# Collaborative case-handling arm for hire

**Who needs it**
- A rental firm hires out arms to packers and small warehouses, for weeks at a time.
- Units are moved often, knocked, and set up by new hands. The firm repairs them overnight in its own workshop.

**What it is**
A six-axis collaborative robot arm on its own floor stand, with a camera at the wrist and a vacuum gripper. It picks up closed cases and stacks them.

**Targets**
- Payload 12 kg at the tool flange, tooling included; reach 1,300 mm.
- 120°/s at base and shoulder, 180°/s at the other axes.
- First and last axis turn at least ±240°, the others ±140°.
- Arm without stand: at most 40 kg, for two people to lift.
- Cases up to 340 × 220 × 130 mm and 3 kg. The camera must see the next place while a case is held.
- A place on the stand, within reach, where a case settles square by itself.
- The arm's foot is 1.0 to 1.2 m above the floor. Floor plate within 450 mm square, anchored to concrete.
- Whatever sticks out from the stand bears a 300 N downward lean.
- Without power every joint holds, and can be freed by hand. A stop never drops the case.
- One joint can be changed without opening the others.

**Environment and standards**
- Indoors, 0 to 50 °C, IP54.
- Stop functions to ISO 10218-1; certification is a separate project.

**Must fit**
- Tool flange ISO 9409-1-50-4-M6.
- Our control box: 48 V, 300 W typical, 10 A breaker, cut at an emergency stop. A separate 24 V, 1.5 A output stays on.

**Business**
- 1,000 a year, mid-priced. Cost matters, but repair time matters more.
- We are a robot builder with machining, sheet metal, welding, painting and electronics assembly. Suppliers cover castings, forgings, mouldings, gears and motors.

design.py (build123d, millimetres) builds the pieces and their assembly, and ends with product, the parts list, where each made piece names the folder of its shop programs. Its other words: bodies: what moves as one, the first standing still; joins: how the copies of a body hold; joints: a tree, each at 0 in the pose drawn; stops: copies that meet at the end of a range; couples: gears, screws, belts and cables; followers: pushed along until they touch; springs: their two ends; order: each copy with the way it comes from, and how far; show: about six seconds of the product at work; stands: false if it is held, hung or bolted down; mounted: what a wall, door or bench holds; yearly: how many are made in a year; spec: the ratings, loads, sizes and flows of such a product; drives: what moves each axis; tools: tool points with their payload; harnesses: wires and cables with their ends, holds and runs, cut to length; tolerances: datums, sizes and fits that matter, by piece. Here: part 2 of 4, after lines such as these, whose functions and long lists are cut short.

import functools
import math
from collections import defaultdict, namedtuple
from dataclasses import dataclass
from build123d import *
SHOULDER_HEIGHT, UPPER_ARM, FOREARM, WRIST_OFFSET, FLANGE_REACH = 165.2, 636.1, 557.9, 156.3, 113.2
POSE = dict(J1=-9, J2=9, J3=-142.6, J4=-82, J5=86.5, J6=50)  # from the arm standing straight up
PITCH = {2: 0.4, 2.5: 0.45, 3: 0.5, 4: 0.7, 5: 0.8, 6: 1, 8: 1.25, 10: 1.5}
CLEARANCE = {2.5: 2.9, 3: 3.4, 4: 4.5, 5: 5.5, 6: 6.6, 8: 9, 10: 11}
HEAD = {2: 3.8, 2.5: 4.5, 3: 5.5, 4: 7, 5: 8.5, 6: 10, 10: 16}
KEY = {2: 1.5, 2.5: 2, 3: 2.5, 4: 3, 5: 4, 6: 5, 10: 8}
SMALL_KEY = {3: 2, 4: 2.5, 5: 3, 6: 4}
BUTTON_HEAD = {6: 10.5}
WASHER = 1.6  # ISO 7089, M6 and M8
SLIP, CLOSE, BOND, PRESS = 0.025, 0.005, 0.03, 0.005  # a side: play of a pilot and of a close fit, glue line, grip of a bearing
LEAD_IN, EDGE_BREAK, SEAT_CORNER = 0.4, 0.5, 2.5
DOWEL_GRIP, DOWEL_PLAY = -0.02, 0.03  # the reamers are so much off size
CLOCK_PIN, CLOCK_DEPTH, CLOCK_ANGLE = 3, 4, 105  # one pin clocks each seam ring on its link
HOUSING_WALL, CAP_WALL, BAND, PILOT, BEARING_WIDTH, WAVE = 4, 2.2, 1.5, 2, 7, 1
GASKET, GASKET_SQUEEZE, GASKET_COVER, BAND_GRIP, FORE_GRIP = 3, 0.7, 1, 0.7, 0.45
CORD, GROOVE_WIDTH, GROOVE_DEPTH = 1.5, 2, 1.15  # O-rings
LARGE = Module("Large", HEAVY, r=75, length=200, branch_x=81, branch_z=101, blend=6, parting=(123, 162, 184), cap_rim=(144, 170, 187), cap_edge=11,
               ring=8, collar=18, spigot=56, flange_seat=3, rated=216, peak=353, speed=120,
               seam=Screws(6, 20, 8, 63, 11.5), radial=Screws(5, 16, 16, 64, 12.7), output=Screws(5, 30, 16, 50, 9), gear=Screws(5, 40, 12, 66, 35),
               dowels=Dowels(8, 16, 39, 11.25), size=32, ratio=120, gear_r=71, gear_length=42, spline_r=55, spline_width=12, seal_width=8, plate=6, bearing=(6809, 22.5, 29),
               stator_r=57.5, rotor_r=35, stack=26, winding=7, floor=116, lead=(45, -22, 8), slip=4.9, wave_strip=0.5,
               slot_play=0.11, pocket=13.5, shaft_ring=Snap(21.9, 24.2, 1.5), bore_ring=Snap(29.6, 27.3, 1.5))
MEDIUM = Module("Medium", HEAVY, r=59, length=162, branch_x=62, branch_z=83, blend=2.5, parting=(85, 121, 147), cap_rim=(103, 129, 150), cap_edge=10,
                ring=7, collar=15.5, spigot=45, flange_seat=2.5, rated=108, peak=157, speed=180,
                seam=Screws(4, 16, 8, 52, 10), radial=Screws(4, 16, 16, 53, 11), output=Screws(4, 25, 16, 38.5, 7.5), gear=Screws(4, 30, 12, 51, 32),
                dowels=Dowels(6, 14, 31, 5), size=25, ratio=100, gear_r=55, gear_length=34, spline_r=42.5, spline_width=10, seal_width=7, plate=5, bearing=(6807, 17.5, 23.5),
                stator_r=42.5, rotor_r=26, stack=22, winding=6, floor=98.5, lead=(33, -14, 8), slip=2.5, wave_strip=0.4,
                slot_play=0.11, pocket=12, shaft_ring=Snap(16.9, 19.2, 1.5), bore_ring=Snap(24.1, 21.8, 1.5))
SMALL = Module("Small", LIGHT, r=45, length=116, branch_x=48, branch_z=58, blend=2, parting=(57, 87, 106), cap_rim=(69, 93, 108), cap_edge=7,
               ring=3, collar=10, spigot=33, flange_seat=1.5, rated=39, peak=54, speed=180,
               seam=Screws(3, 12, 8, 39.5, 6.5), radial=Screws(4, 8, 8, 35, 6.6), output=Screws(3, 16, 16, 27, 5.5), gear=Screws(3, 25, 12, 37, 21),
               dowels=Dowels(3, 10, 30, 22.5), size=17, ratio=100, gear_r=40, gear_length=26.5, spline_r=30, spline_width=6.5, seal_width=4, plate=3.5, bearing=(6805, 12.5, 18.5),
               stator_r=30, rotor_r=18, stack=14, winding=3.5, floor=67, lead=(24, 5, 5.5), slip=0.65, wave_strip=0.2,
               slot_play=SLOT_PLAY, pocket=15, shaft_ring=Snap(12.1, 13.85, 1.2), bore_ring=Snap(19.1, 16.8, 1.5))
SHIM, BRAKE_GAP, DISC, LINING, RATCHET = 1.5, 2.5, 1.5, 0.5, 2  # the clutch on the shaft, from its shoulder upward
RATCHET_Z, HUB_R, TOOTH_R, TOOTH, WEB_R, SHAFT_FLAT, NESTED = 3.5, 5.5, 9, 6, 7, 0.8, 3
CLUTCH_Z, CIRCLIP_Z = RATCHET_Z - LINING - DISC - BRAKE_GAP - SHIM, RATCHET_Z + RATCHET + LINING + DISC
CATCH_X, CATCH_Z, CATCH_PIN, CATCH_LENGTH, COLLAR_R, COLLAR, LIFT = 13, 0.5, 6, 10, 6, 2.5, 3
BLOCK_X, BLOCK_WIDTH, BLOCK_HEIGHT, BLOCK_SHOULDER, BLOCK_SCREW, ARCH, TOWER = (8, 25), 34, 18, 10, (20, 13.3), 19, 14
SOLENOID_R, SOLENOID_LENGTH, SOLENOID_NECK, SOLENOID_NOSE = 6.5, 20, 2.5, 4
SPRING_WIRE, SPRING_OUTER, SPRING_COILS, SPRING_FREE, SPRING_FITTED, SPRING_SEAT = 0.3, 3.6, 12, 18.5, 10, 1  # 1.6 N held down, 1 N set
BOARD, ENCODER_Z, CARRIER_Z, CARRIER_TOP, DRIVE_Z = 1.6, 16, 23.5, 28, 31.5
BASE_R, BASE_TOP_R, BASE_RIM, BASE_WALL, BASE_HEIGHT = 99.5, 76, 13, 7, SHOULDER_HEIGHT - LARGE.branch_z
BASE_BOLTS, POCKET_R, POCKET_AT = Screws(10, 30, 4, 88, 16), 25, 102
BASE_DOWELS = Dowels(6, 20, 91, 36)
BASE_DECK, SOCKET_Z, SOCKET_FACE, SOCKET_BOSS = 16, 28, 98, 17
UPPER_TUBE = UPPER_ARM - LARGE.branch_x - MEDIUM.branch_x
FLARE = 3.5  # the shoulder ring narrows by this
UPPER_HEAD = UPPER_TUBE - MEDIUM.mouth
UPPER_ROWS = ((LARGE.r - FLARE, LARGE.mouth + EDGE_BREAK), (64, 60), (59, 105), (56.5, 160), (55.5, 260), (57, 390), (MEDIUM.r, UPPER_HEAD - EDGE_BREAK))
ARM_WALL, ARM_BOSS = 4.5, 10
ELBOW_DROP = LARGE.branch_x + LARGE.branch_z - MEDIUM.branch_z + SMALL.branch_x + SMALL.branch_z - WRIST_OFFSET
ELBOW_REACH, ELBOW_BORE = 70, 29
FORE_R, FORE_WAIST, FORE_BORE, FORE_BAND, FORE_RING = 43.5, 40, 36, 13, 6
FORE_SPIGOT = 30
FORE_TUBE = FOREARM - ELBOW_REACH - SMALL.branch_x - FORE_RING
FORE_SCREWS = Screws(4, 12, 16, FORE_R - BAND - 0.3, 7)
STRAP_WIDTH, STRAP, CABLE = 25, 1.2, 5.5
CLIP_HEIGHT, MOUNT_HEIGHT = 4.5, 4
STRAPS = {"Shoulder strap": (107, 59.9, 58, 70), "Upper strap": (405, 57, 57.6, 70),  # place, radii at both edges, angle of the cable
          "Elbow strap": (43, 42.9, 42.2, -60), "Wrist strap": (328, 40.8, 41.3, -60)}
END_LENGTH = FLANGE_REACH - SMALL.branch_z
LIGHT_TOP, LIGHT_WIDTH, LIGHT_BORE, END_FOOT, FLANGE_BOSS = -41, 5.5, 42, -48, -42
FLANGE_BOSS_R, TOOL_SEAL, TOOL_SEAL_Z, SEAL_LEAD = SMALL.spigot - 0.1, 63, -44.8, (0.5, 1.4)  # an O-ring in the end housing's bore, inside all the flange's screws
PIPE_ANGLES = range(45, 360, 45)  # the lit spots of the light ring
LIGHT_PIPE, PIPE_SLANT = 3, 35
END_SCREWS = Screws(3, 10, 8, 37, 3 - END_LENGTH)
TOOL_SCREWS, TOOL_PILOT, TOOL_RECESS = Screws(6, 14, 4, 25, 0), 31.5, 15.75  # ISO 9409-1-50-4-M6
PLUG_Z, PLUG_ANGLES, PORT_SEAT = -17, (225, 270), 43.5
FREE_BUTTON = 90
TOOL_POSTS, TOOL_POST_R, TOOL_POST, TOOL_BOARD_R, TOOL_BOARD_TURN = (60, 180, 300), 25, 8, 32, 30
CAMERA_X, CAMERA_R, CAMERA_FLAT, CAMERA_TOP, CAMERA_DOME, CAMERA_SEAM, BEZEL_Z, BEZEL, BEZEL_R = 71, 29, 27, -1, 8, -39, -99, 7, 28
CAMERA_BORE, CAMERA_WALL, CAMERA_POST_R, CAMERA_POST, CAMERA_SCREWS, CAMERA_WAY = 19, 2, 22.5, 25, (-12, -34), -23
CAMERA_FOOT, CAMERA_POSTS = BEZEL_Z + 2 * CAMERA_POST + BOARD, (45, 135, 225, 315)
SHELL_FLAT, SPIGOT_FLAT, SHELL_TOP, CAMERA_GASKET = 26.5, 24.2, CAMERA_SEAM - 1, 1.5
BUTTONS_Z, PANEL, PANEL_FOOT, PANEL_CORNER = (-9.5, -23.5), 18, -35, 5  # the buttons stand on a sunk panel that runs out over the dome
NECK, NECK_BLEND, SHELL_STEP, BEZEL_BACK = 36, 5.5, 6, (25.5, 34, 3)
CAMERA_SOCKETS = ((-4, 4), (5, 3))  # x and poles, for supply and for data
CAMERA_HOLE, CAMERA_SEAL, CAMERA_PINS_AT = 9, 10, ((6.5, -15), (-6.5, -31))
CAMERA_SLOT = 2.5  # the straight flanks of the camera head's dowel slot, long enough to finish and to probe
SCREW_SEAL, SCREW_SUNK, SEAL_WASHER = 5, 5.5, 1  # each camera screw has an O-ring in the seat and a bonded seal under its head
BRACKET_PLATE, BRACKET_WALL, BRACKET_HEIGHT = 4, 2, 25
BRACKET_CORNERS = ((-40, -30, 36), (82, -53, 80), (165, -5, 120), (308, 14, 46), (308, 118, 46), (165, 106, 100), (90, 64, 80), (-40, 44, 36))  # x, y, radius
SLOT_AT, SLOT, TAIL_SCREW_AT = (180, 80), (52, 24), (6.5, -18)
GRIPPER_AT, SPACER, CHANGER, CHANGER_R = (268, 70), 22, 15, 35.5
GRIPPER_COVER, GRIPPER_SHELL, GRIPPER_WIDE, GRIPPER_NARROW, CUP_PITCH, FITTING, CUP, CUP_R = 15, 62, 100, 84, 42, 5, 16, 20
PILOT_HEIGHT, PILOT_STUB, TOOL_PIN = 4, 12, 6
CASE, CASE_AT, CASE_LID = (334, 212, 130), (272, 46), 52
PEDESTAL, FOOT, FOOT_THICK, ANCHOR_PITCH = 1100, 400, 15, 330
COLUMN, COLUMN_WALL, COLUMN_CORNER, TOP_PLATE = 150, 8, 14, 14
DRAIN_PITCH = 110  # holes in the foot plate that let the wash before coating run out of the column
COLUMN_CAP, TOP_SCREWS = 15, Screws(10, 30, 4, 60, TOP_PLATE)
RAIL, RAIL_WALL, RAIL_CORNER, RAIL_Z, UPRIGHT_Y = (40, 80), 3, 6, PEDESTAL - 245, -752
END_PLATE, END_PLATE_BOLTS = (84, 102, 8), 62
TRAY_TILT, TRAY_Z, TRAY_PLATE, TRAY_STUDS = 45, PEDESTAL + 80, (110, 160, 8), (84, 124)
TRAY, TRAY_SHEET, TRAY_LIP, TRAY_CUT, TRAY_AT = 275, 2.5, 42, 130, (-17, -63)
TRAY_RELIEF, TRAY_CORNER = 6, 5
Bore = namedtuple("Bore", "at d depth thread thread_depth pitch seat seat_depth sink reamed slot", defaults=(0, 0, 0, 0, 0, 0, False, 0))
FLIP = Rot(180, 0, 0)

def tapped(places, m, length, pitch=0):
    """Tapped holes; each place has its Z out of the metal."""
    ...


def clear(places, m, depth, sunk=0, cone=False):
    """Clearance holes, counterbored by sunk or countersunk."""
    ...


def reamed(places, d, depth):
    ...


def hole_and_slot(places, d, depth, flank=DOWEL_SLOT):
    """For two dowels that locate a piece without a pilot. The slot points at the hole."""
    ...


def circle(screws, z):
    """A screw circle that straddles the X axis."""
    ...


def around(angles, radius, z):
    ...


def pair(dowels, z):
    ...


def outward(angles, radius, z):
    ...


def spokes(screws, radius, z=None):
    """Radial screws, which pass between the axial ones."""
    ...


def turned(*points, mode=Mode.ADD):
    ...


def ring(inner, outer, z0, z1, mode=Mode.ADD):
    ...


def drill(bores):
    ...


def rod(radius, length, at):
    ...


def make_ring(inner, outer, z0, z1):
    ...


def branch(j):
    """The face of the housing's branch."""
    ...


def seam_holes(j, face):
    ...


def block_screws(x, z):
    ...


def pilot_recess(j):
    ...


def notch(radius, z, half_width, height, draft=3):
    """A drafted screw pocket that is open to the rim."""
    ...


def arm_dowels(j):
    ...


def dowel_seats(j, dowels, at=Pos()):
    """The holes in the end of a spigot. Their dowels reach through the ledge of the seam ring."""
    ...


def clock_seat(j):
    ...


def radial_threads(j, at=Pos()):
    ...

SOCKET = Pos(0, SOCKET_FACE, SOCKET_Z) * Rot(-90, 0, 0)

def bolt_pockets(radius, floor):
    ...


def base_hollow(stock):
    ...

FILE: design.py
def base_skin(stock):
    """A cone with four bolt pockets and a boss for the socket."""
    top, foot = BASE_HEIGHT + stock, SOCKET_BOSS + (SOCKET_Z + stock) / 14
    with BuildPart() as base:
        turned((0, -stock), (BASE_R + stock * 0.04, -stock), (BASE_R - BASE_RIM * 0.04, BASE_RIM), (BASE_TOP_R, BASE_HEIGHT), (BASE_TOP_R - stock / 10, top), (0, top))
        with BuildSketch(Plane.XZ.offset(-BASE_TOP_R + 6)):
            with BuildLine():
                Polyline((-SOCKET_BOSS, SOCKET_Z), (-foot, -stock), (foot, -stock), (SOCKET_BOSS, SOCKET_Z))
                ThreePointArc((SOCKET_BOSS, SOCKET_Z), (0, SOCKET_Z + SOCKET_BOSS - 1), (-SOCKET_BOSS, SOCKET_Z))
            make_face()
        boss = extrude(amount=-40, mode=Mode.PRIVATE)
        add(boss.split(Plane((0, BASE_R + 1.5, 0), z_dir=(0, -1, -0.04))))
        add(bolt_pockets(POCKET_R, BASE_BOLTS.z + 1), mode=Mode.SUBTRACT)
    return base.part


def base_holes():
    return [*[Bore(at, CLEARANCE[10], BASE_BOLTS.z + 2, seat=20.5, seat_depth=1) for at in circle(BASE_BOLTS, BASE_BOLTS.z + 1)],
            tapped([SOCKET * Pos(0, 0, 3)], 20, 25, 1.5)[0]._replace(seat=28, seat_depth=3)]


def base_dowel_holes():
    return hole_and_slot([at * FLIP for at in pair(BASE_DOWELS, 0)], BASE_DOWELS.d, BASE_BOLTS.z + 1.5)


def make_base():
    with BuildPart() as base:
        add(base_skin(0))
        add(base_hollow(0), mode=Mode.SUBTRACT)
        add(Pos(0, 0, BASE_HEIGHT) * pilot_recess(LARGE), mode=Mode.SUBTRACT)
        drill(base_holes() + base_dowel_holes() + seam_holes(LARGE, Pos(0, 0, BASE_HEIGHT)))
    return base.part


def make_base_socket():
    with BuildPart() as socket:
        turned((0, -14), (10, -14), (10, 0), (13.5, 0), (13.5, 4, 0.5), (11.5, 4), (11.5, 20, 0.8), (9.5, 20), (9.5, 10), (0, 10))
        hexagon(24, 4, 5)
    return socket.part


def spindle(rows, before, after):
    """A solid of revolution that flows through the rows (r, z), with straight steps at both ends."""
    with BuildPart() as body:
        with BuildSketch(Plane.XZ):
            with BuildLine():
                Spline(*rows)
                Polyline(rows[-1], *after, (0, after[-1][1]), (0, before[0][1]), *before, rows[0])
            make_face()
        revolve(axis=Axis.Z)
    return body.part


def upper_arm_room(past=0):
    low, high = LARGE.spigot - ARM_BOSS, MEDIUM.spigot - ARM_BOSS
    rows = [(UPPER_ROWS[0][0] - 8, LARGE.mouth + 14), *[(r - ARM_WALL, z) for r, z in UPPER_ROWS[1:-1]], (MEDIUM.r - 5, UPPER_HEAD - 14)]
    with BuildPart(mode=Mode.PRIVATE) as room:
        turned((0, -past), (low, -past), (low, LARGE.mouth + 7), *rows, (high, UPPER_HEAD - 7), (high, UPPER_TUBE + past), (0, UPPER_TUBE + past))
    return room.part


def upper_arm_holes():
    return [bore for j, at in ((LARGE, Pos()), (MEDIUM, Pos(0, 0, UPPER_TUBE) * FLIP)) for bore in radial_threads(j, at) + dowel_seats(j, arm_dowels(j), at)]


def spigot_end(j, rim):
    """A spigot, and its shoulder as far as the chamfer on the rim of this radius."""
    return [(j.spigot - CLOSE - LEAD_IN, j.flange_seat), (j.spigot - CLOSE, j.flange_seat + LEAD_IN), (j.spigot - CLOSE, j.mouth), (rim - EDGE_BREAK, j.mouth)]


def make_upper_arm():
    with BuildPart() as arm:
        add(spindle(UPPER_ROWS, spigot_end(LARGE, LARGE.r - FLARE), [(r, UPPER_TUBE - z) for r, z in spigot_end(MEDIUM, MEDIUM.r)[::-1]]))
        add(upper_arm_room(), mode=Mode.SUBTRACT)
        drill(upper_arm_holes())
    return arm.part


ELBOW_END = Pos(ELBOW_REACH, 0, -ELBOW_DROP) * Rot(0, 90, 0)
ELBOW_WALLS = (17, 12, 6, 5, 5, 6.5, 14.5)  # thick under the screws at both ends


def elbow_body(walls=(0,) * 7):
    """A tapering bend: round sections that fan out from the inner corner."""
    inner, outer = (ELBOW_REACH - MEDIUM.r, ELBOW_DROP - FORE_R), (ELBOW_REACH + MEDIUM.r, ELBOW_DROP + FORE_R)
    rows = []
    for k, wall in enumerate(walls):
        c, s = math.cos(math.radians(15 * k)), math.sin(math.radians(15 * k))
        near, far = (1 / math.hypot(c / a, s / b) for a, b in (inner, outer))
        centre = Vector(ELBOW_REACH, 0, 0) + Vector(-c, 0, -s) * (near + far) / 2
        rows.append(Edge.make_circle((far - near) / 2 - wall, Plane(centre, x_dir=(c, 0, s), z_dir=(s, 0, -c))))
    sides = [Face.make_surface_from_array_of_points([[row @ (half / 2 + k / 48) for k in range(25)] for row in rows], 1e-3, None, 3, 5) for half in (0, 1)]
    ends = [Face(Wire([side.edges().sort_by(axis)[-1] for side in sides])) for axis in (Axis.Z, Axis.X)]
    return Solid(Shell(Face.sew_faces(sides + ends)[0])).fix()


def elbow_room(past=1):
    with BuildPart() as room:
        add(elbow_body(ELBOW_WALLS))
        mouth, end = room.faces().filter_by(GeomType.PLANE).sort_by(Axis.X)
        extrude(mouth, past, dir=(0, 0, 1))
        extrude(end, FORE_SPIGOT + past, dir=(1, 0, 0))
    return room.part


def fore_threads(at):
    return tapped([at * p for p in spokes(FORE_SCREWS, FORE_BORE)], FORE_SCREWS.m, FORE_BORE - ELBOW_BORE + 1.5)


def make_elbow():
    with BuildPart(mode=Mode.PRIVATE) as spigot:
        turned((0, 0), (FORE_BORE - SLIP, 0), (FORE_BORE - SLIP, FORE_SPIGOT, LEAD_IN), (0, FORE_SPIGOT))
    with BuildPart() as elbow:
        add(elbow_body())
        add(ELBOW_END * spigot.part)
        add(elbow_room(), mode=Mode.SUBTRACT)
        add(pilot_recess(MEDIUM), mode=Mode.SUBTRACT)
        drill(seam_holes(MEDIUM, Pos()) + fore_threads(ELBOW_END))
    return elbow.part


def forearm_holes():
    places = [at for z in (FORE_SCREWS.z, FORE_TUBE - FORE_SCREWS.z) for at in spokes(FORE_SCREWS, FORE_SCREWS.radius + 0.4, z)]
    return [bore._replace(sink=bore.sink + 0.8) for bore in clear(places, FORE_SCREWS.m, 7, cone=True)]


def make_forearm():
    end, rim = [(FORE_R - BAND, 0), (FORE_R - BAND, FORE_BAND), (FORE_R - EDGE_BREAK, FORE_BAND)], FORE_BAND + EDGE_BREAK
    with BuildPart() as arm:
        add(spindle([(FORE_R, rim), (FORE_WAIST, FORE_TUBE / 2), (FORE_R, FORE_TUBE - rim)], end, [(r, FORE_TUBE - z) for r, z in end[::-1]]))
        turned((0, 0), (FORE_BORE + LEAD_IN, 0), (FORE_BORE, LEAD_IN), (FORE_BORE, FORE_SPIGOT + 1), (FORE_BORE - 0.5, FORE_SPIGOT + 2),
               (FORE_BORE - 0.5, FORE_TUBE - FORE_SPIGOT - 2), (FORE_BORE, FORE_TUBE - FORE_SPIGOT - 1), (FORE_BORE, FORE_TUBE - LEAD_IN), (FORE_BORE + LEAD_IN, FORE_TUBE),
               (0, FORE_TUBE), mode=Mode.SUBTRACT)
        drill(forearm_holes())
    return arm.part


FORE_RING_SCREWS = SMALL.seam._replace(length=8, z=2.5)


def forearm_ring_holes():
    return clear(circle(SMALL.seam, FORE_RING), 3, FORE_RING + 0.5, FORE_RING - FORE_RING_SCREWS.z) + fore_threads(Pos(0, 0, FORE_RING)) + clock_seat(SMALL)


def make_forearm_ring():
    top = FORE_RING + FORE_SPIGOT
    with BuildPart() as piece:
        turned((ELBOW_BORE, -PILOT, 0.5), (SMALL.spigot - SLIP, -PILOT, LEAD_IN), (SMALL.spigot - SLIP, 0), (SMALL.r, 0, 0.3), (FORE_R, FORE_RING, EDGE_BREAK), (FORE_BORE - SLIP, FORE_RING),
               (FORE_BORE - SLIP, top, LEAD_IN), (ELBOW_BORE, top, 0.5))
        drill(forearm_ring_holes())
    return piece.part


def make_forearm_band():
    return make_ring(FORE_R - FORE_GRIP - BAND, FORE_R - FORE_GRIP, 0, FORE_BAND)


def make_strap(name):
    _, r0, r1, _ = STRAPS[name]
    loop = Pos(max(r0, r1) + CABLE / 2 + 0.1, 0, -STRAP_WIDTH / 2)
    with BuildPart() as strap:
        turned((r0, -STRAP_WIDTH / 2), (r0 + STRAP, -STRAP_WIDTH / 2), (r1 + STRAP, STRAP_WIDTH / 2), (r1, STRAP_WIDTH / 2))
        add(rod(CABLE / 2 + STRAP, STRAP_WIDTH, loop))
        add(rod(CABLE / 2, STRAP_WIDTH, loop), mode=Mode.SUBTRACT)
        turned((0, -STRAP_WIDTH / 2), (r0, -STRAP_WIDTH / 2), (r1, STRAP_WIDTH / 2), (0, STRAP_WIDTH / 2), mode=Mode.SUBTRACT)
    return strap.part


def make_cable_clip():
    """The cable runs along Z, and the foot lies toward -X."""
    with BuildPart() as clip:
        Cylinder(CABLE / 2 + 1.2, 8)
        with Locations((0.75 - CLIP_HEIGHT, 0, 0)):
            Box(1.5, 14, 14)
        Cylinder(CABLE / 2, 14, mode=Mode.SUBTRACT)
    return clip.part


def make_tie_mount():
    """Its foot bends to the arm's bore, which lies toward +X. The wires run along Z."""
    r = FORE_BORE - 1
    with BuildPart() as mount:
        Box(1.6, 12, 12, align=(Align.MAX, Align.CENTER, Align.CENTER))
        Box(MOUNT_HEIGHT, 4, 8, align=(Align.MAX, Align.CENTER, Align.CENTER))
        with Locations((-2.3, 0, 0)):
            Box(1.4, 4, 4.5, mode=Mode.SUBTRACT)
        add(rod(r, 20, Pos(-r, 0, -10)), mode=Mode.INTERSECT)
    return mount.part


# ================================================================ end module and camera
END_FLAT = CAMERA_X - CAMERA_FLAT


def pipe_places(depth):
    """The light pipes aim at the LEDs under the tool board."""
    return [at * Rot(0, PIPE_SLANT, 0) * Pos(0, 0, -depth) for at in outward(PIPE_ANGLES, LIGHT_BORE, LIGHT_TOP - LIGHT_WIDTH / 2)]


def camera_pins(x):
    """The two dowels in the camera's seat, with Z toward the camera."""
    return [Pos(x, y, z) * Rot(0, 90, 0) for y, z in CAMERA_PINS_AT]


def camera_screws(x, angle=0):
    return [at for z in CAMERA_SCREWS for at in outward([angle], x, z)]


def end_housing_holes():
    spotted = lambda bores, d: [bore._replace(seat=d, seat_depth=SMALL.r - PORT_SEAT) for bore in bores]
    sealed = lambda bores, d: [bore._replace(seat=d + 2 * CORD, seat_depth=GROOVE_DEPTH) for bore in bores]
    return [*seam_holes(SMALL, Pos()), *tapped([at * FLIP for at in circle(END_SCREWS, END_FOOT)], 3, 7),
            *spotted(tapped(outward(PLUG_ANGLES, SMALL.r, PLUG_Z), 10, 14, 0.75), 12.5), *spotted(tapped(outward([FREE_BUTTON], SMALL.r, PLUG_Z), 8, 14, 0.75), 11.5),
            *sealed(tapped(camera_screws(END_FLAT), 4, 12.5), SCREW_SEAL), *sealed([Bore(outward([0], END_FLAT, CAMERA_WAY)[0], CAMERA_HOLE, 13)], CAMERA_SEAL),
            *reamed(camera_pins(END_FLAT), CLOCK_PIN + DOWEL_GRIP, CLOCK_DEPTH),
            *[Bore(at, LIGHT_PIPE + 0.1, 14) for at in pipe_places(-1.2)]]


def make_end_housing():
    with BuildPart() as housing:
        turned((SMALL.spigot, 0, LEAD_IN), (SMALL.r, 0, 0.3), (SMALL.r, LIGHT_TOP), (LIGHT_BORE - SLIP, LIGHT_TOP), (LIGHT_BORE - SLIP, END_FOOT, LEAD_IN),
               (SMALL.spigot + SEAL_LEAD[0], END_FOOT), (SMALL.spigot, END_FOOT + SEAL_LEAD[1]))
        split(bisect_by=Plane.YZ.offset(END_FLAT), keep=Keep.BOTTOM)
        drill(end_housing_holes())
    return housing.part


def make_light_ring():
    with BuildPart() as lens:
        turned((LIGHT_BORE + 0.1, 0), (SMALL.r, 0), (SMALL.r - 0.5, 0.1 - LIGHT_WIDTH), (LIGHT_BORE + 0.02, 0.1 - LIGHT_WIDTH))
        split(bisect_by=Plane((END_FLAT - 0.2, 0, 0), z_dir=(1, 0, -0.03)), keep=Keep.BOTTOM)
    return lens.part


def tool_flange_holes():
    face = Pos(0, 0, -END_LENGTH)
    return [*tapped([face * at * FLIP for at in circle(TOOL_SCREWS, 0)], 6, 9.5), *reamed([face * tool_pin(0) * FLIP], TOOL_PIN, 6),
            *clear([at * FLIP for at in circle(END_SCREWS, END_SCREWS.z)], 3, 5, cone=True)]


def tool_post_places(z):
    return [Rot(0, 0, TOOL_BOARD_TURN) * at for at in around(TOOL_POSTS, TOOL_POST_R, z)]


def make_tool_flange():
    face, rim = -END_LENGTH, LIGHT_TOP - LIGHT_WIDTH
    with BuildPart() as flange:
        turned((0, face + 6), (TOOL_RECESS, face + 6), (TOOL_RECESS, face, LEAD_IN), (TOOL_PILOT, face, LEAD_IN), (TOOL_PILOT, END_SCREWS.z), (LIGHT_BORE - 0.5, END_SCREWS.z),
               (END_FLAT - 0.3, END_FOOT - 1), (END_FLAT - 0.3, rim), (LIGHT_BORE, rim, 0.3), (LIGHT_BORE, END_FOOT), (FLANGE_BOSS_R, END_FOOT), (FLANGE_BOSS_R, FLANGE_BOSS, 0.5), (0, FLANGE_BOSS))
        ring(SMALL.spigot - GROOVE_DEPTH, SMALL.spigot, TOOL_SEAL_Z - GROOVE_WIDTH / 2, TOOL_SEAL_Z + GROOVE_WIDTH / 2, Mode.SUBTRACT)
        drill(tool_flange_holes() + tapped(tool_post_places(FLANGE_BOSS), 3, 6))
    return flange.part


def camera_posts(z):
    return around(CAMERA_POSTS, CAMERA_POST_R, z)


def camera_head_holes():
    return [*tapped([at * FLIP for at in camera_posts(CAMERA_FOOT)], 3, 6), Bore(outward([180], CAMERA_FLAT, CAMERA_WAY)[0], CAMERA_HOLE, 10),
            *hole_and_slot([at * FLIP for at in camera_pins(-CAMERA_FLAT)], CLOCK_PIN, CLOCK_DEPTH + 0.5, CAMERA_SLOT),
            *clear(camera_screws(CAMERA_R), 4, 11, SCREW_SUNK), *clear(camera_screws(CAMERA_FLAT, 180), 4, 9),
            *tapped([at for z in BUTTONS_Z for at in outward([270], CAMERA_FLAT, z)], 8, 10, 0.75)]


def camera_outline():
    """The head, and its neck that blends into the end housing."""
    with BuildSketch(mode=Mode.PRIVATE) as housing:
        with Locations((-CAMERA_X, 0)):
            Circle(SMALL.r + 0.2)
        split(bisect_by=Plane.YZ.offset(-CAMERA_FLAT), keep=Keep.BOTTOM)
    with BuildSketch() as outline:
        Circle(CAMERA_R)
        Rectangle(CAMERA_X / 2, NECK, align=(Align.MAX, Align.CENTER))
        fillet(outline.vertices().group_by(Axis.X)[1], NECK_BLEND)
        add(housing.sketch, mode=Mode.SUBTRACT)
    return outline.sketch


def make_camera_head():
    spigot = CAMERA_R - CAMERA_WALL - 0.3
    with BuildPart() as head:
        ring(0, CAMERA_R, CAMERA_SEAM, CAMERA_TOP)
        fillet(head.edges().sort_by(Axis.Z)[-1], CAMERA_DOME)
        turned((0, CAMERA_SEAM), (spigot, CAMERA_SEAM), (spigot, CAMERA_FOOT, LEAD_IN), (0, CAMERA_FOOT))
        with Locations((-CAMERA_FLAT, 0, 0)):
            Box(10, 40, 100, align=(Align.MAX, Align.CENTER, Align.MAX), mode=Mode.SUBTRACT)
        extrude(Pos(0, 0, CAMERA_SEAM) * camera_outline(), CAMERA_TOP - CAMERA_DOME - CAMERA_SEAM, dir=(0, 0, 1))
        ring(0, CAMERA_BORE, CAMERA_FOOT, CAMERA_TOP - 4, Mode.SUBTRACT)
        with Locations((-SPIGOT_FLAT, 0, CAMERA_SEAM)):
            Box(10, 40, 20, align=(Align.MAX, Align.CENTER, Align.MAX), mode=Mode.SUBTRACT)
        with BuildSketch(Plane.XZ.offset(CAMERA_FLAT)):
            RectangleRounded(PANEL, -2 * PANEL_FOOT, PANEL_CORNER)
        extrude(amount=5, mode=Mode.SUBTRACT)
        drill(camera_head_holes())
    return head.part


def shell_body(wall):
    """The camera's sleeve, or the room a wall inside it: a slight cone with a step near the bezel, and a square back that carries on the neck."""
    foot, step = BEZEL_R - 0.1 - wall, BEZEL_Z + SHELL_STEP
    with BuildPart() as body:
        turned((0, BEZEL_Z), (foot, BEZEL_Z), *[] if wall else [(foot + 0.1, step), (foot + 0.5, step)], (CAMERA_R - wall, SHELL_TOP), (0, SHELL_TOP))
        if not wall:
            with BuildSketch(Plane.XY.offset(SHELL_TOP)):
                RectangleRounded(SHELL_FLAT + 0.2, NECK, 4, align=(Align.MAX, Align.CENTER))
            extrude(amount=BEZEL_Z - SHELL_TOP, taper=1)
        split(bisect_by=Plane((wall - SHELL_FLAT, 0, SHELL_TOP), z_dir=(1, 0, 0.018)))
    return body.part


def make_camera_shell():
    with BuildPart() as shell:
        add(shell_body(0))
        add(shell_body(CAMERA_WALL), mode=Mode.SUBTRACT)
    return shell.part


def make_camera_gasket():
    """Closed-cell foam, drawn free. It takes up the scatter of the standoffs."""
    with BuildPart() as gasket:
        for wall, mode in ((0, Mode.ADD), (CAMERA_WALL + 0.2, Mode.SUBTRACT)):
            with BuildSketch():
                Circle(CAMERA_R - wall)
                split(bisect_by=Plane.YZ.offset(wall - SHELL_FLAT))
            extrude(amount=CAMERA_GASKET, mode=mode)
    return gasket.part


def bezel_body(wall):
    """The bezel, or the room a wall inside it. A square tab closes the shell's back."""
    reach, width, corner = BEZEL_BACK
    with BuildPart() as body:
        turned((0, 0), (BEZEL_R - wall, 0), (BEZEL_R - wall - 0.3, BEZEL - wall, 1), (14 + wall / 2, BEZEL - wall), (13 + wall / 2, BEZEL - wall - 1), (0, BEZEL - wall - 1))
        with BuildSketch():
            with Locations((wall - reach - 0.2, 0)):
                RectangleRounded(10 - wall, width - 2 * wall, corner - wall, align=(Align.MIN, Align.CENTER))
        extrude(amount=BEZEL - wall, taper=2.5)
        split(bisect_by=Plane((wall - reach, 0, 0), z_dir=(1, 0, -0.04)))
        for angle in CAMERA_POSTS:
            add(Rot(0, 0, angle) * notch(CAMERA_POST_R, 0 if wall else 2, 3.3 + wall * 0.8, 10), mode=Mode.SUBTRACT)
    return body.part


def make_camera_bezel():
    """It diffuses the camera's ring light."""
    with BuildPart() as bezel:
        add(bezel_body(0))
        add(bezel_body(CAMERA_WALL), mode=Mode.SUBTRACT)
        turned((0, 0), (7, 0), (8.5, BEZEL), (0, BEZEL), mode=Mode.SUBTRACT)
        add([rod(CLEARANCE[3] / 2, 2, at) for at in camera_posts(0)], mode=Mode.SUBTRACT)
    return bezel.part


def make_camera_module():
    with BuildPart() as module:
        turned((0, 0), (26, 0), (26, -BOARD), (11, -BOARD), (11, -12), (8, -12), (8, -21), (18, -21), (18, -23), (7, -23), (7, -29), (0, -29))
        split(bisect_by=Plane.YZ.offset(1 - SPIGOT_FLAT))
        add([rod(1.6, BOARD, at) for at in camera_posts(-BOARD)], mode=Mode.SUBTRACT)
        for x, poles in CAMERA_SOCKETS:
            with Locations((x, 0, 2)):
                Box(5.5, 1.25 * poles + 3.5, 4)
            with Locations((x, 0, 2.5)):
                Box(4.3, 1.25 * poles + 1.4, 3, mode=Mode.SUBTRACT)
    return module.part


def make_button():
    with BuildPart() as button:
        turned((0, -12), (4, -12), (4, 0), (5.5, 0), (5.5, 1.5, 0.7), (3.2, 1.5), (3.2, 0.8), (2.9, 0.8), (2.9, 2.2, 0.4), (0, 2.2))
    return button.part


def make_tool_socket():
    """IEC 61076-2-104, M8 x 1."""
    with BuildPart() as socket:
        turned((0, -12), (5, -12), (5, 0), (6, 0), (6, 1, 0.4), (4, 1), (4, -5), (0, -5))
    return socket.part


def make_socket_cap():
    with BuildPart() as cap:
        turned((0, -4), (4, -4, 0.4), (4, 1), (5, 1), (5, 2.8, 0.7), (0, 2.8))
        with Locations((0, 0, 2.8)):
            Box(7, 1.2, 2, mode=Mode.SUBTRACT)
    return cap.part


# ================================================================ bracket, gripper and case
def bracket_outline():
    with BuildSketch() as outline:
        Polygon(*[corner[:2] for corner in BRACKET_CORNERS], align=None)
        for x, y, radius in BRACKET_CORNERS:
            fillet(outline.vertices().sort_by_distance((x, y, 0))[0], radius)
    return outline.sketch


def tool_pin(z):
    return Pos(-TOOL_SCREWS.radius, 0, z)


def bracket_holes():
    """A pilot and a dowel for each of its two faces to ISO 9409-1-50-4-M6."""
    depth, gripper = BRACKET_PLATE + 1.5, Pos(*GRIPPER_AT)
    return [*reamed([Pos(0, 0, BRACKET_PLATE), gripper * Pos(0, 0, BRACKET_PLATE)], PILOT_STUB, depth),
            *reamed([tool_pin(BRACKET_PLATE)], TOOL_PIN + DOWEL_GRIP, depth), *reamed([gripper * tool_pin(BRACKET_PLATE)], TOOL_PIN + DOWEL_PLAY, depth)]


def make_bracket_pilot():
    stub, foot = PILOT_STUB / 2 + 4 * PRESS, 0.2 - BRACKET_PLATE
    with BuildPart() as pilot:
        turned((0, foot), (stub, foot, 0.3), (stub, 0), (TOOL_RECESS - SLIP, 0), (TOOL_RECESS - SLIP, PILOT_HEIGHT, LEAD_IN), (0, PILOT_HEIGHT))
    return pilot.part

def bracket_blank():
    with BuildSketch() as blank:
        add(bracket_outline())
        with Locations((CAMERA_X, 0)):
            RectangleRounded(2 * CAMERA_R + 4, 2 * CAMERA_R + 6, 10, mode=Mode.SUBTRACT)
        with Locations(SLOT_AT):
            SlotOverall(*SLOT, rotation=15, mode=Mode.SUBTRACT)
        with Locations((0, 0), GRIPPER_AT), Locations(*circle(TOOL_SCREWS, 0)):
            Circle(CLEARANCE[6] / 2, mode=Mode.SUBTRACT)
    return blank.sketch


def bracket_openings(face):
    """The cable's slot and the camera's window."""
    return face.inner_wires().sort_by(SortBy.LENGTH)[-2:]


def make_bracket_plate():
    """Its outline stays square, as the weld runs there."""
    with BuildPart() as plate:
        extrude(bracket_blank(), BRACKET_PLATE)
        chamfer([edge for face in plate.faces().filter_by(Plane.XY) for edge in bracket_openings(face).edges()], EDGE_BREAK)
        drill(bracket_holes())
    return plate.part


BRACKET_SEAM = (Vector(*BRACKET_CORNERS[4][:2]) + Vector(*BRACKET_CORNERS[5][:2])) / 2
TAIL_SCREW = Pos(BRACKET_CORNERS[0][0] - BRACKET_WALL, *TAIL_SCREW_AT) * Rot(0, -90, 0)  # a spare fixing point in the wall behind the wrist


def bracket_hoop():
    with BuildSketch() as hoop:
        add(bracket_outline())
        offset(amount=BRACKET_WALL)
        add(bracket_outline(), mode=Mode.SUBTRACT)
    return hoop.sketch


def make_bracket_wall():
    """Three of its edges are broken; the fourth lies in the weld."""
    with BuildPart() as wall:
        extrude(bracket_hoop(), -BRACKET_HEIGHT)
        free, welded = wall.faces().filter_by(Plane.XY).sort_by(Axis.Z)
        chamfer([*free.edges(), *welded.outer_wire().edges()], EDGE_BREAK)
        drill(clear([TAIL_SCREW], 6, BRACKET_WALL))
    return wall.part


def spacer_holes():
    return clear(circle(TOOL_SCREWS, 0), 6, SPACER + 0.5) + reamed([tool_pin(0)], TOOL_PIN + DOWEL_GRIP, SPACER + 0.3)


def make_changer_spacer():
    with BuildPart() as spacer:
        turned((TOOL_RECESS, 0, LEAD_IN), (TOOL_PILOT, 0, LEAD_IN), (TOOL_PILOT, -SPACER, LEAD_IN), (TOOL_RECESS, -SPACER, LEAD_IN))
        drill(spacer_holes())
    return spacer.part


CHANGER_PORT = Pos(0, -CHANGER_R - 22, -CHANGER / 2) * Rot(90, 0, 0)
CHANGER_LAMP, CHANGER_LOCK = outward((252, 318), CHANGER_R - 2, -CHANGER / 2)


def changer_holes():
    return tapped(circle(TOOL_SCREWS, 0), 6, 11)


def make_tool_changer():
    with BuildPart() as changer:
        turned((0, 2), (TOOL_RECESS - SLIP, 2, 0.5), (TOOL_RECESS - SLIP, 0), (CHANGER_R, 0, 1), (CHANGER_R, -CHANGER, 1), (0, -CHANGER))
        add(rod(5.5, 26, CHANGER_PORT * FLIP))
        with BuildSketch(Plane(CHANGER_PORT)):  # the plug's fluted coupling nut
            Circle(6.5)
            with PolarLocations(6.7, 12):
                Circle(0.8, mode=Mode.SUBTRACT)
        extrude(amount=-8)
        add([rod(2, 3, at) for at in (CHANGER_LAMP, CHANGER_LOCK)], mode=Mode.SUBTRACT)
        drill(changer_holes() + reamed([tool_pin(0)], TOOL_PIN + DOWEL_PLAY, 6))
    return changer.part


def make_gripper_plug():
    """An angled plug with a ribbed strain relief."""
    outlet = Pos(0, 0, 12) * Rot(0, 90, 0)
    with BuildPart() as plug:
        turned((0, 0), (6.5, 0), (6.5, 19, 1.5), (2.5, 19), (2.5, 18.3), (0, 18.3))
        add([rod(5.5, 20, outlet), rod(4.5, 30, outlet)])
        add([rod(5.3, 1.5, outlet * Pos(0, 0, 21.5 + 3 * k)) for k in range(3)])
    return plug.part


def rounded_squares(rows):
    """Sections (z, width, corner radius) for a loft."""
    sections = []
    for z, width, corner in rows:
        with BuildSketch(Plane.XY.offset(z)) as section:
            RectangleRounded(width, width, corner)
        sections.append(section.sketch)
    return sections


def make_gripper_cover():
    with BuildPart() as cover:
        loft(rounded_squares([(0, 76, 22), (-8, GRIPPER_WIDE - 3, 12), (-10, GRIPPER_WIDE, 11), (-GRIPPER_COVER, GRIPPER_WIDE, 11)]), ruled=True)
    return cover.part


def cup_places(z):
    return [Pos(x * CUP_PITCH / 2, y * CUP_PITCH / 2, z) for x in (-1, 1) for y in (-1, 1)]


def make_gripper_body():
    """It holds the pump, two valves and the filters."""
    rows = [(-GRIPPER_SHELL * k / 6, GRIPPER_NARROW + (GRIPPER_WIDE - GRIPPER_NARROW) * full, 6 + 5 * full) for k, full in enumerate((1, 1, 0.85, 0.5, 0.15, 0, 0))]
    with BuildPart() as body:
        loft(rounded_squares(rows))
        with BuildSketch(Plane.XY.offset(-GRIPPER_SHELL)):
            with Locations(*cup_places(0)):
                RegularPolygon(8.5, 6, major_radius=False)
        extrude(amount=-1.5)
        add(rod(8, 2, Pos(0, 0, -GRIPPER_SHELL)), mode=Mode.SUBTRACT)
        add([rod(2, 8, at) for at in around((45, 135, 225, 315), 50, -GRIPPER_SHELL)], mode=Mode.SUBTRACT)
        add([rod(4.85, 10, at) for at in cup_places(-GRIPPER_SHELL - 1.5)], mode=Mode.SUBTRACT)
    return body.part


def make_cup_fitting():
    with BuildPart() as fitting:
        turned((2, 5), (4.85, 5), (4.85, -1.5), (8, -1.5), (8, -FITTING, 0.5), (4, -FITTING), (4, -FITTING - 4), (2, -FITTING - 4))
    return fitting.part


def make_suction_cup():
    with BuildPart() as cup:
        turned((4, 0), (9, 0), (9, -3), (CUP_R - 2, -6.5), (12, -10.5), (CUP_R, 0.8 - CUP), (CUP_R, -CUP), (CUP_R - 2, -CUP), (9, -10.5), (CUP_R - 5.5, -6.7), (8, -4.5), (4, -4.5))
    return cup.part


def make_case():
    long, deep, high = CASE
    front = -deep / 2
    with BuildPart() as case:
        with BuildSketch():
            RectangleRounded(long, deep, 14)
        extrude(amount=-high)
        fillet(case.edges().filter_by(Plane.XY), 6)
        with BuildSketch(Plane.XY.offset(-CASE_LID)):
            RectangleRounded(long + 8, deep + 8, 18)
        extrude(amount=9, both=True)
        with BuildSketch(Plane.XY.offset(-CASE_LID)):
            RectangleRounded(long + 10, deep + 10, 19)
            RectangleRounded(long + 5, deep + 5, 16.5, mode=Mode.SUBTRACT)
        extrude(amount=0.5, both=True, mode=Mode.SUBTRACT)
        with Locations(*[(side * 100 + k * 23, front - 5, -CASE_LID) for side in (-1, 1) for k in (-1, 0, 1)]):
            Cylinder(6, 22, rotation=(0, 90, 0))
        for x, reach in ((-92, 38), (92, 38), (-112, -52), (112, -52)):
            with BuildSketch(Plane.YZ.offset(x)):
                Polygon((front + 1, -CASE_LID), (front - 12, -CASE_LID), (front + 1, reach - CASE_LID), align=None)
            extrude(amount=1.5, both=True)
        with Locations((0, front, 25 - high)):
            Box(88, 8, 38)
        with Locations(*[(side * (long / 2 - 18), front + 16, 22 - high) for side in (-1, 1)]):
            Box(42, 40, 42)
        with BuildSketch(Plane.XY.offset(-high)):
            with Locations(*[(x, y) for x in (-78, 78) for y in (-55, 10)]):
                RectangleRounded(120, 44, 4)
        extrude(amount=3, mode=Mode.SUBTRACT)
        with Locations((0, deep / 2 - 22, -high / 2)):
            Box(130, 20, high + 2, mode=Mode.SUBTRACT)
        with Locations(*[(side * (long / 2 - 9), 25, -high) for side in (-1, 1)]):
            Box(7, 70, 16, mode=Mode.SUBTRACT)
    return case.part


# ================================================================ pedestal
COLUMN_LENGTH = PEDESTAL - TOP_PLATE - COLUMN_CAP - FOOT_THICK
RAIL_START = -COLUMN / 2 - END_PLATE[2]


def grid(pitch_x, pitch_y, z=0):
    return [Pos(x * pitch_x / 2, y * pitch_y / 2, z) for x in (-1, 1) for y in (-1, 1)]


def make_plate(size, pitch, hole, corner=8):
    with BuildPart() as plate:
        with BuildSketch():
            RectangleRounded(*size[:2], corner)
            with Locations(*grid(*pitch)):
                Circle(hole / 2, mode=Mode.SUBTRACT)
        extrude(amount=size[2])
    return plate.part


def foot_plate_holes():
    return clear(grid(DRAIN_PITCH, DRAIN_PITCH, FOOT_THICK), 6, FOOT_THICK + 1)


def make_foot_plate():
    with BuildPart() as plate:
        add(make_plate((FOOT, FOOT, FOOT_THICK), (ANCHOR_PITCH, ANCHOR_PITCH), 18, 20))
        chamfer(plate.edges().group_by(Axis.Z)[-1], EDGE_BREAK)
        drill(foot_plate_holes())
    return plate.part


def make_end_plate():
    return make_plate(END_PLATE, (END_PLATE_BOLTS, END_PLATE_BOLTS), CLEARANCE[8])


def make_tray_plate():
    return make_plate(TRAY_PLATE, TRAY_STUDS, 7)


def box_section(width, height, wall, corner):
    with BuildSketch() as section:
        RectangleRounded(width, height, corner)
        RectangleRounded(width - 2 * wall, height - 2 * wall, corner - wall, mode=Mode.SUBTRACT)
    return section.sketch


def column_holes():
    face = Pos(0, -COLUMN / 2, RAIL_Z - FOOT_THICK) * Rot(90, 0, 0)
    return tapped([face * at for at in grid(END_PLATE_BOLTS, END_PLATE_BOLTS)], 8, COLUMN_WALL + 3)


def make_column():
    with BuildPart() as column:
        extrude(box_section(COLUMN, COLUMN, COLUMN_WALL, COLUMN_CORNER), COLUMN_LENGTH)
        drill(column_holes())
    return column.part


def column_cap_holes():
    return tapped(circle(TOP_SCREWS, COLUMN_CAP), TOP_SCREWS.m, COLUMN_CAP + 3)


def make_column_cap():
    with BuildPart() as cap:
        with BuildSketch():
            RectangleRounded(COLUMN, COLUMN, COLUMN_CORNER)
        extrude(amount=COLUMN_CAP)
        drill(column_cap_holes())
    return cap.part


def top_plate_holes():
    return [*tapped(circle(BASE_BOLTS, TOP_PLATE), BASE_BOLTS.m, TOP_PLATE + 3), *clear(circle(TOP_SCREWS, TOP_PLATE), TOP_SCREWS.m, TOP_PLATE + 0.5),
            *reamed(pair(BASE_DOWELS, TOP_PLATE), BASE_DOWELS.d + DOWEL_GRIP, BASE_DOWELS.length / 2)]


def make_top_plate():
    with BuildPart() as plate:
        turned((20, 0), (BASE_R + 1, 0, 0.5), (BASE_R + 1, TOP_PLATE, 0.5), (20, TOP_PLATE))
        drill(top_plate_holes())
    return plate.part


def make_rail(length, start, end):
    """Rectangular tube along Z, with its ends mitred about X."""
    with BuildPart() as rail:
        extrude(box_section(*RAIL, RAIL_WALL, RAIL_CORNER), length + RAIL[1], both=True)
        split(bisect_by=Plane(Rot(start, 0, 0)))
        split(bisect_by=Plane(Pos(0, 0, length) * Rot(end, 0, 0)), keep=Keep.BOTTOM)
    return rail.part


def make_side_arm():
    return make_rail(RAIL_START - UPRIGHT_Y, 0, -45)


def make_upright():
    return make_rail(TRAY_Z - RAIL_Z, 45, -TRAY_TILT)


TRAY_PLACE = Pos(*TRAY_AT, TRAY_PLATE[2]) * Rot(0, 0, 45)


def tray_floor():
    """A square with a lip on each of its two lower edges and its top corner cut off."""
    half = TRAY / 2
    with BuildSketch() as floor:
        Polygon((half, -half), (half, half - TRAY_RELIEF), (half - TRAY_RELIEF, half), (-half, half), (-half, TRAY_CUT * 0.7 - half), (TRAY_CUT * 0.7 - half, -half), align=None)
        with Locations(*[TRAY_PLACE.inverse() * at for at in grid(*TRAY_STUDS, TRAY_PLATE[2])]):
            Circle(3, mode=Mode.SUBTRACT)
    return floor.sketch


def bent_leg(y, z, thickness, drop, plane):
    """The section of a leg that leaves a sheet at y and turns down, with an inside radius of one thickness. z is the sheet's underside."""
    with BuildSketch(plane) as leg:
        with Locations((y, z - thickness)):
            Circle(2 * thickness)
            Circle(thickness, mode=Mode.SUBTRACT)
            Rectangle(2 * thickness, 2 * thickness, align=Align.MIN, mode=Mode.INTERSECT)
        with Locations((y + thickness, z - drop)):
            Rectangle(thickness, drop - thickness, align=Align.MIN)
    return leg.sketch


def make_tray():
    with BuildPart() as tray:
        extrude(tray_floor(), TRAY_SHEET)
        plane = Plane((-TRAY / 2, 0, TRAY_SHEET), x_dir=(0, 1, 0), z_dir=(-1, 0, 0))
        lip = extrude(bent_leg(TRAY / 2, 0, TRAY_SHEET, TRAY_LIP, plane), TRAY_RELIEF - TRAY, mode=Mode.PRIVATE)
        lip = lip.fillet(TRAY_CORNER, lip.edges().filter_by(Axis.Y).group_by(Axis.Z)[-1])
        add([lip, lip.mirror(Plane((0, 0, 0), z_dir=(1, -1, 0)))])
    return tray.part


# ================================================================ standard parts
def hexagon(across, z, depth, mode=Mode.ADD):
    with BuildSketch(Plane.XY.offset(z)) as sketch:
        RegularPolygon(across / 2, 6, major_radius=False)
    extrude(sketch.sketch, depth, mode=mode)


def make_screw(standard, m, length):
    shank = [(0, -length), (m / 2, -length, 0.1 * m)]
    with BuildPart() as screw:
        if standard == "ISO4762":
            turned(*shank, (m / 2, 0), (HEAD[m] / 2, 0), (HEAD[m] / 2, m, 0.08 * m), (0, m))
            hexagon(KEY[m], m, -0.55 * m, Mode.SUBTRACT)
        elif standard == "ISO10642":
            turned(*shank, (m / 2, -0.62 * m), (1.12 * m, 0), (0, 0))
            hexagon(SMALL_KEY[m], 0, -0.44 * m, Mode.SUBTRACT)
        elif standard == "ISO4026":
            turned(*shank, (m / 2, 0), (0, 0))
            hexagon(0.45 * m, 0, -0.75 * m, Mode.SUBTRACT)
        elif standard == "ISO7380":
            r = BUTTON_HEAD[m] / 2
            turned(*shank, (m / 2, 0), (r, 0), (r, 0.08 * m), (0.9 * r, 0.22 * m), (0.42 * r, 0.55 * m), (0, 0.55 * m))
            hexagon(SMALL_KEY[m], 0.55 * m, -0.33 * m, Mode.SUBTRACT)
        else:
            turned(*shank, (m / 2, 0), (0, 0))
            hexagon(13, 0, 5.3)
    return screw.part


STANDOFF = {3: (5, 5), 4: (7, 8)}  # across flats, length of the stud


def make_standoff(length, m=3):
    across, stud = STANDOFF[m]
    with BuildPart() as post:
        hexagon(across, 0, length)
        ring(0, m / 2, -stud, 0)
        ring(0, m / 2, length - 7, length, Mode.SUBTRACT)
    return post.part


def make_nut(m, across, height):
    with BuildPart() as nut:
        hexagon(across, 0, height)
        ring(0, m / 2, 0, height, Mode.SUBTRACT)
    return nut.part


def make_pin(d, length):
    with BuildPart() as pin:
        turned((0, 0), (d / 2, 0, 0.1 * d), (d / 2, length, 0.1 * d), (0, length))
    return pin.part


# ================================================================ where the links stand
def spin(angle):
    return Rot(0, 0, angle)


SIZE = dict(J1=LARGE, J2=LARGE, J3=MEDIUM, J4=SMALL, J5=SMALL, J6=SMALL)
HOUSING, OUTPUT = {}, {}  # the frames of each joint's two sides
BASE = Pos(0, 0, PEDESTAL)
OUTPUT["J1"] = BASE * Pos(0, 0, BASE_HEIGHT)
HOUSING["J1"] = OUTPUT["J1"] * spin(180 + POSE["J1"])
OUTPUT["J2"] = HOUSING["J1"] * branch(LARGE)
HOUSING["J2"] = OUTPUT["J2"] * spin(180 + POSE["J2"])
HOUSING["J3"] = HOUSING["J2"] * Pos(UPPER_ARM, 0, LARGE.branch_z - MEDIUM.branch_z) * spin(180)
OUTPUT["J3"] = HOUSING["J3"] * spin(180 + POSE["J3"])
HOUSING["J4"] = OUTPUT["J3"] * Pos(FOREARM, 0, SMALL.branch_z - ELBOW_DROP) * Rot(0, 180, 0)
OUTPUT["J4"] = HOUSING["J4"] * spin(180 + POSE["J4"])
HOUSING["J5"] = OUTPUT["J4"] * branch(SMALL).inverse()
OUTPUT["J5"] = HOUSING["J5"] * spin(POSE["J5"])
HOUSING["J6"] = OUTPUT["J5"] * branch(SMALL).inverse()
OUTPUT["J6"] = HOUSING["J6"] * spin(180 + POSE["J6"])
UPPER, FORE, END = HOUSING["J2"] * branch(LARGE), OUTPUT["J3"] * ELBOW_END, OUTPUT["J6"]
CAMERA, TOOL = END * Pos(CAMERA_X, 0, 0), END * Pos(0, 0, -END_LENGTH)
CHANGER_TOP = TOOL * Pos(*GRIPPER_AT, -BRACKET_PLATE - SPACER)
GRIPPER = CHANGER_TOP * Pos(0, 0, -CHANGER - GRIPPER_COVER)
LINKS = ("base", "shoulder", "upper arm", "forearm", "wrist 1", "wrist 2", "tool")

# ================================================================ parts list and order of assembly
pieces, places, bodies = {}, defaultdict(list), {link: [] for link in LINKS}
joins, joints, couples, drives, followers, stops, springs, order = [], [], [], [], [], [], [], []
GREY, PALE, CREAM, RED = "#3b3c3e paint", "#68696b paint", "#ddd8c8 paint", "#a81428 paint"
ALLOY, CASTING, STEEL, STAINLESS = "aluminium 6061-T6", "aluminium A356", "mild steel S235", "stainless steel 304"


def point(frame, x=0, y=0, z=0):
    return [round(v, 4) for v in (frame * Pos(x, y, z)).position]


def way(frame, x=0, y=0, z=1):
    return [round(v, 8) for v in (frame * Pos(x, y, z)).position - frame.position]


def made(name, material, finish, like=None, **more):
    pieces[name] = dict(folder=(like or name).lower().replace(" ", "_"), material=material, finish=finish, **more)
    return name


def bought(name, what, **more):
    pieces[name] = dict(bought=what, **more)
    return name


def thread(male, d, pitch, z0, z1, at=Pos()):
    return {"male": male, "d": d, "pitch": pitch, "from": point(at, z=z0), "to": point(at, z=z1)}


def threads(bores):
    return [thread(False, bore.thread, bore.pitch, 0, -bore.thread_depth, bore.at) for bore in bores]


def place(piece, body, *frames):
    """Adds copies of a piece to a body, and gives their names."""
    names = [f"{piece}-{len(places[piece]) + k + 1}" for k in range(len(frames))]
    places[piece] += frames
    bodies.setdefault(body, []).extend(names)
    return names


def step(steps, names, frame, travel):
    """They come from so far along the frame's Z."""
    steps.append({"put": names, "from": way(frame, z=math.copysign(1, travel)), "travel": abs(travel)} if travel else {"put": names})


def fit(steps, piece, body, frames, travel=0, **joined):
    frames = frames if isinstance(frames, list) else [frames]
    names = place(piece, body, *frames)
    step(steps, names, frames[0], travel)
    joins.extend([name, other, how] for name in names for how, other in joined.items())
    return names[0]


def wrap(steps, piece, body, frame, how="opened", **joined):
    name = fit([], piece, body, frame, **joined)
    steps.append({"put": [name], "in_place": how})
    return name


def group(steps, name, inner, frame, travel):
    steps.append({"group": name, "steps": inner})
    step(steps, ["@" + name], frame, travel)


def screw(steps, body, frames, m, length, standard="ISO4762", parallel=True, finish="blackened steel", lock="thread lock"):
    """Screws through PC or ABS take a nylon patch, as thread lock cracks these."""
    kind = {"ISO4762": "Cap screw", "ISO10642": "Countersunk screw", "ISO7380": "Button screw", "ISO4017": "Hexagon bolt", "ISO4026": "Set screw"}[standard]
    piece = bought(f"{kind} M{m}x{length}, {lock}", f"{standard} M{m}x{length}", finish=finish)
    for some in [frames] if parallel else frames:
        fit(steps, piece, body, some, length + 25)


def washers(steps, body, frames, m):
    """Gives the seats on top of them."""
    fit(steps, bought(f"Washer M{m}", f"ISO7089 M{m}"), body, frames, 30)
    return [at * Pos(0, 0, WASHER) for at in frames]


def dowel(steps, body, frames, d, length, travel, into):
    return fit(steps, bought(f"Dowel {d}x{length}", f"ISO2338 {d}x{length}"), body, frames, travel, press=into)


def o_ring(bore):
    return bought(f"O-ring {bore:g}", f"ORING {bore:g}x{CORD}", material="rubber NBR")


def standoff(length, m=3):
    return bought(f"Standoff M{m}x{length}, thread lock", f"hexagon standoff M{m} x {length}, male-female", material="steel", finish="zinc steel",
                  threads=[thread(True, m, PITCH[m], 0, -STANDOFF[m][1]), thread(False, m, PITCH[m], length, length - 7)])


def build_brake(steps, axis, body, rotor, shaft):
    """A pin stops a ratchet, which is the middle plate of a slip clutch on the motor shaft."""
    j = SIZE[axis]
    rear, floor = j.rear, HOUSING[axis] * Pos(0, 0, j.floor)
    at, a, size = floor * spin(rear.solenoid), rear.shaft, rear.name
    star, catch, plunger = f"{axis} ratchet", f"{axis} catch", f"{axis} plunger"

    def lined_disc(name, frame):
        inner = []
        disc = fit(inner, made(f"{size} friction disc", STAINLESS, "steel"), rotor, frame)
        lining = fit(inner, bought(f"{size} lining", f"friction lining ring {2 * a + 1} x {2 * (a + HUB_R):g} x {LINING}, friction 0.35", material="phenolic laminate", finish="#4a3b2c plastic"),
                     rotor, frame * Pos(0, 0, DISC), 10, glue=disc)
        group(steps, f"{axis} {name} disc", inner, floor, 90)
        return lining

    # The springs press with 370, 190 and 65 N on two linings. The shim is chosen with a torque wrench: 0.1 changes the slip by 8%.
    fit(steps, bought(f"{size} brake shim", f"shim ring {2 * a} x {2 * (a + HUB_R):g}, 1.2 to 1.8 thick in steps of 0.1", material="steel", finish="steel"), rotor, floor * Pos(0, 0, CLUTCH_Z), 90)
    wave = bought(f"{j.name} brake wave spring {j.slip} N m", f"wave spring {2 * a + 1} x {2 * a + 10} x {j.wave_strip}, three waves, free height 3.8 as a nest of {NESTED}",
                  material="spring steel", finish="blackened steel", flexible=True)
    for k in range(NESTED):
        fit(steps, wave, rotor, floor * Pos(0, 0, CLUTCH_Z + SHIM + k * j.wave_strip), 90)
    lining = lined_disc("lower", floor * Pos(0, 0, RATCHET_Z - LINING - DISC))
    ratchet = fit(steps, made(f"{size} ratchet", "wear steel 450 HB", "blackened steel"), star, at * Pos(0, 0, RATCHET_Z), 90)
    lined_disc("upper", floor * Pos(0, 0, CIRCLIP_Z) * FLIP)
    fit(steps, bought(f"{size} circlip", f"retaining ring DIN 471 {2 * a} x {rear.circlip[0]}", material="spring steel", finish="blackened steel", flexible=True),
        rotor, floor * Pos(0, 0, CIRCLIP_Z), 80, snap=shaft)

    release, seat, foot = [], at * Pos(a + CATCH_X, 0, BLOCK_HEIGHT), at * Pos(a + CATCH_X, 0, -SPRING_SEAT)
    spring = fit(steps, made("Brake spring", "spring steel", "steel"), body, foot, 90)
    springs.append({"copy": spring, "from": [body, point(foot)], "to": [catch, point(foot, z=SPRING_FITTED)]})
    pin = fit(steps, made("Catch pin", "alloy steel 42CrMo4", "steel"), catch, at * Pos(a + CATCH_X, 0, CATCH_Z), 90)
    fit(release, made("Solenoid block", "aluminium 6061-T6", "aluminium"), body, at * Pos(a, 0, 0))
    # Its current is regulated, so its force doesn't fall as it warms: at 110 C it has 68 ohm, and a bus 5% low still drives the 0.6 A.
    what = "tubular push solenoid 13 x 20 with through rod, 50 ohm, class F, 2.3 N at 3 mm on a 0.6 A pulse, 2.4 N seated on 0.17 A (1.5 W)"
    coil = place(bought("Solenoid", what, finish="zinc steel", grams=15, threads=[thread(True, 8, 0.75, SOLENOID_NECK, -SOLENOID_NOSE)]), body, seat)
    core = place(bought("Solenoid plunger", what, finish="steel", grams=3), plunger, seat)
    locked = [{"put": coil + core}]
    fit(locked, bought("Solenoid nut", "thin lock nut M8 x 0.75", material="brass", finish="brass", threads=[thread(False, 8, 0.75, 0, 2)]), body, seat, -15)
    group(release, f"{axis} solenoid", locked, at, 20)
    group(steps, f"{axis} release", release, at, 90)
    screw(steps, body, [at * p for p in block_screws(a, BLOCK_SHOULDER)], 4, 16)

    # The arm is under power, so the solenoid holds the catch pin down. Without power the spring lifts its collar between the teeth.
    # It may drop at full speed: only the ratchet (12 g, 0.2 J) stops at once, and the clutch brakes the rest. To release, the drive backs the tooth off first.
    joints.append(dict(name=star, type="hinge", on=rotor, moves=star, at=point(at, z=RATCHET_Z), axis=way(at), holds_by=[lining, ratchet]))
    joints.append(dict(name=plunger, type="slide", on=body, moves=plunger, at=point(seat), axis=way(at), range=[0, LIFT], holds_by=coil + core))  # held by its current
    joints.append(dict(name=catch, type="slide", on=body, moves=catch, at=point(foot, z=SPRING_FITTED), axis=way(at), range=[-CATCH_Z, LIFT]))
    followers.append({"joint": catch, "between": [pin] + core, "toward": 1})


PARTS = defaultdict(dict)  # the copies in each joint that wires reach
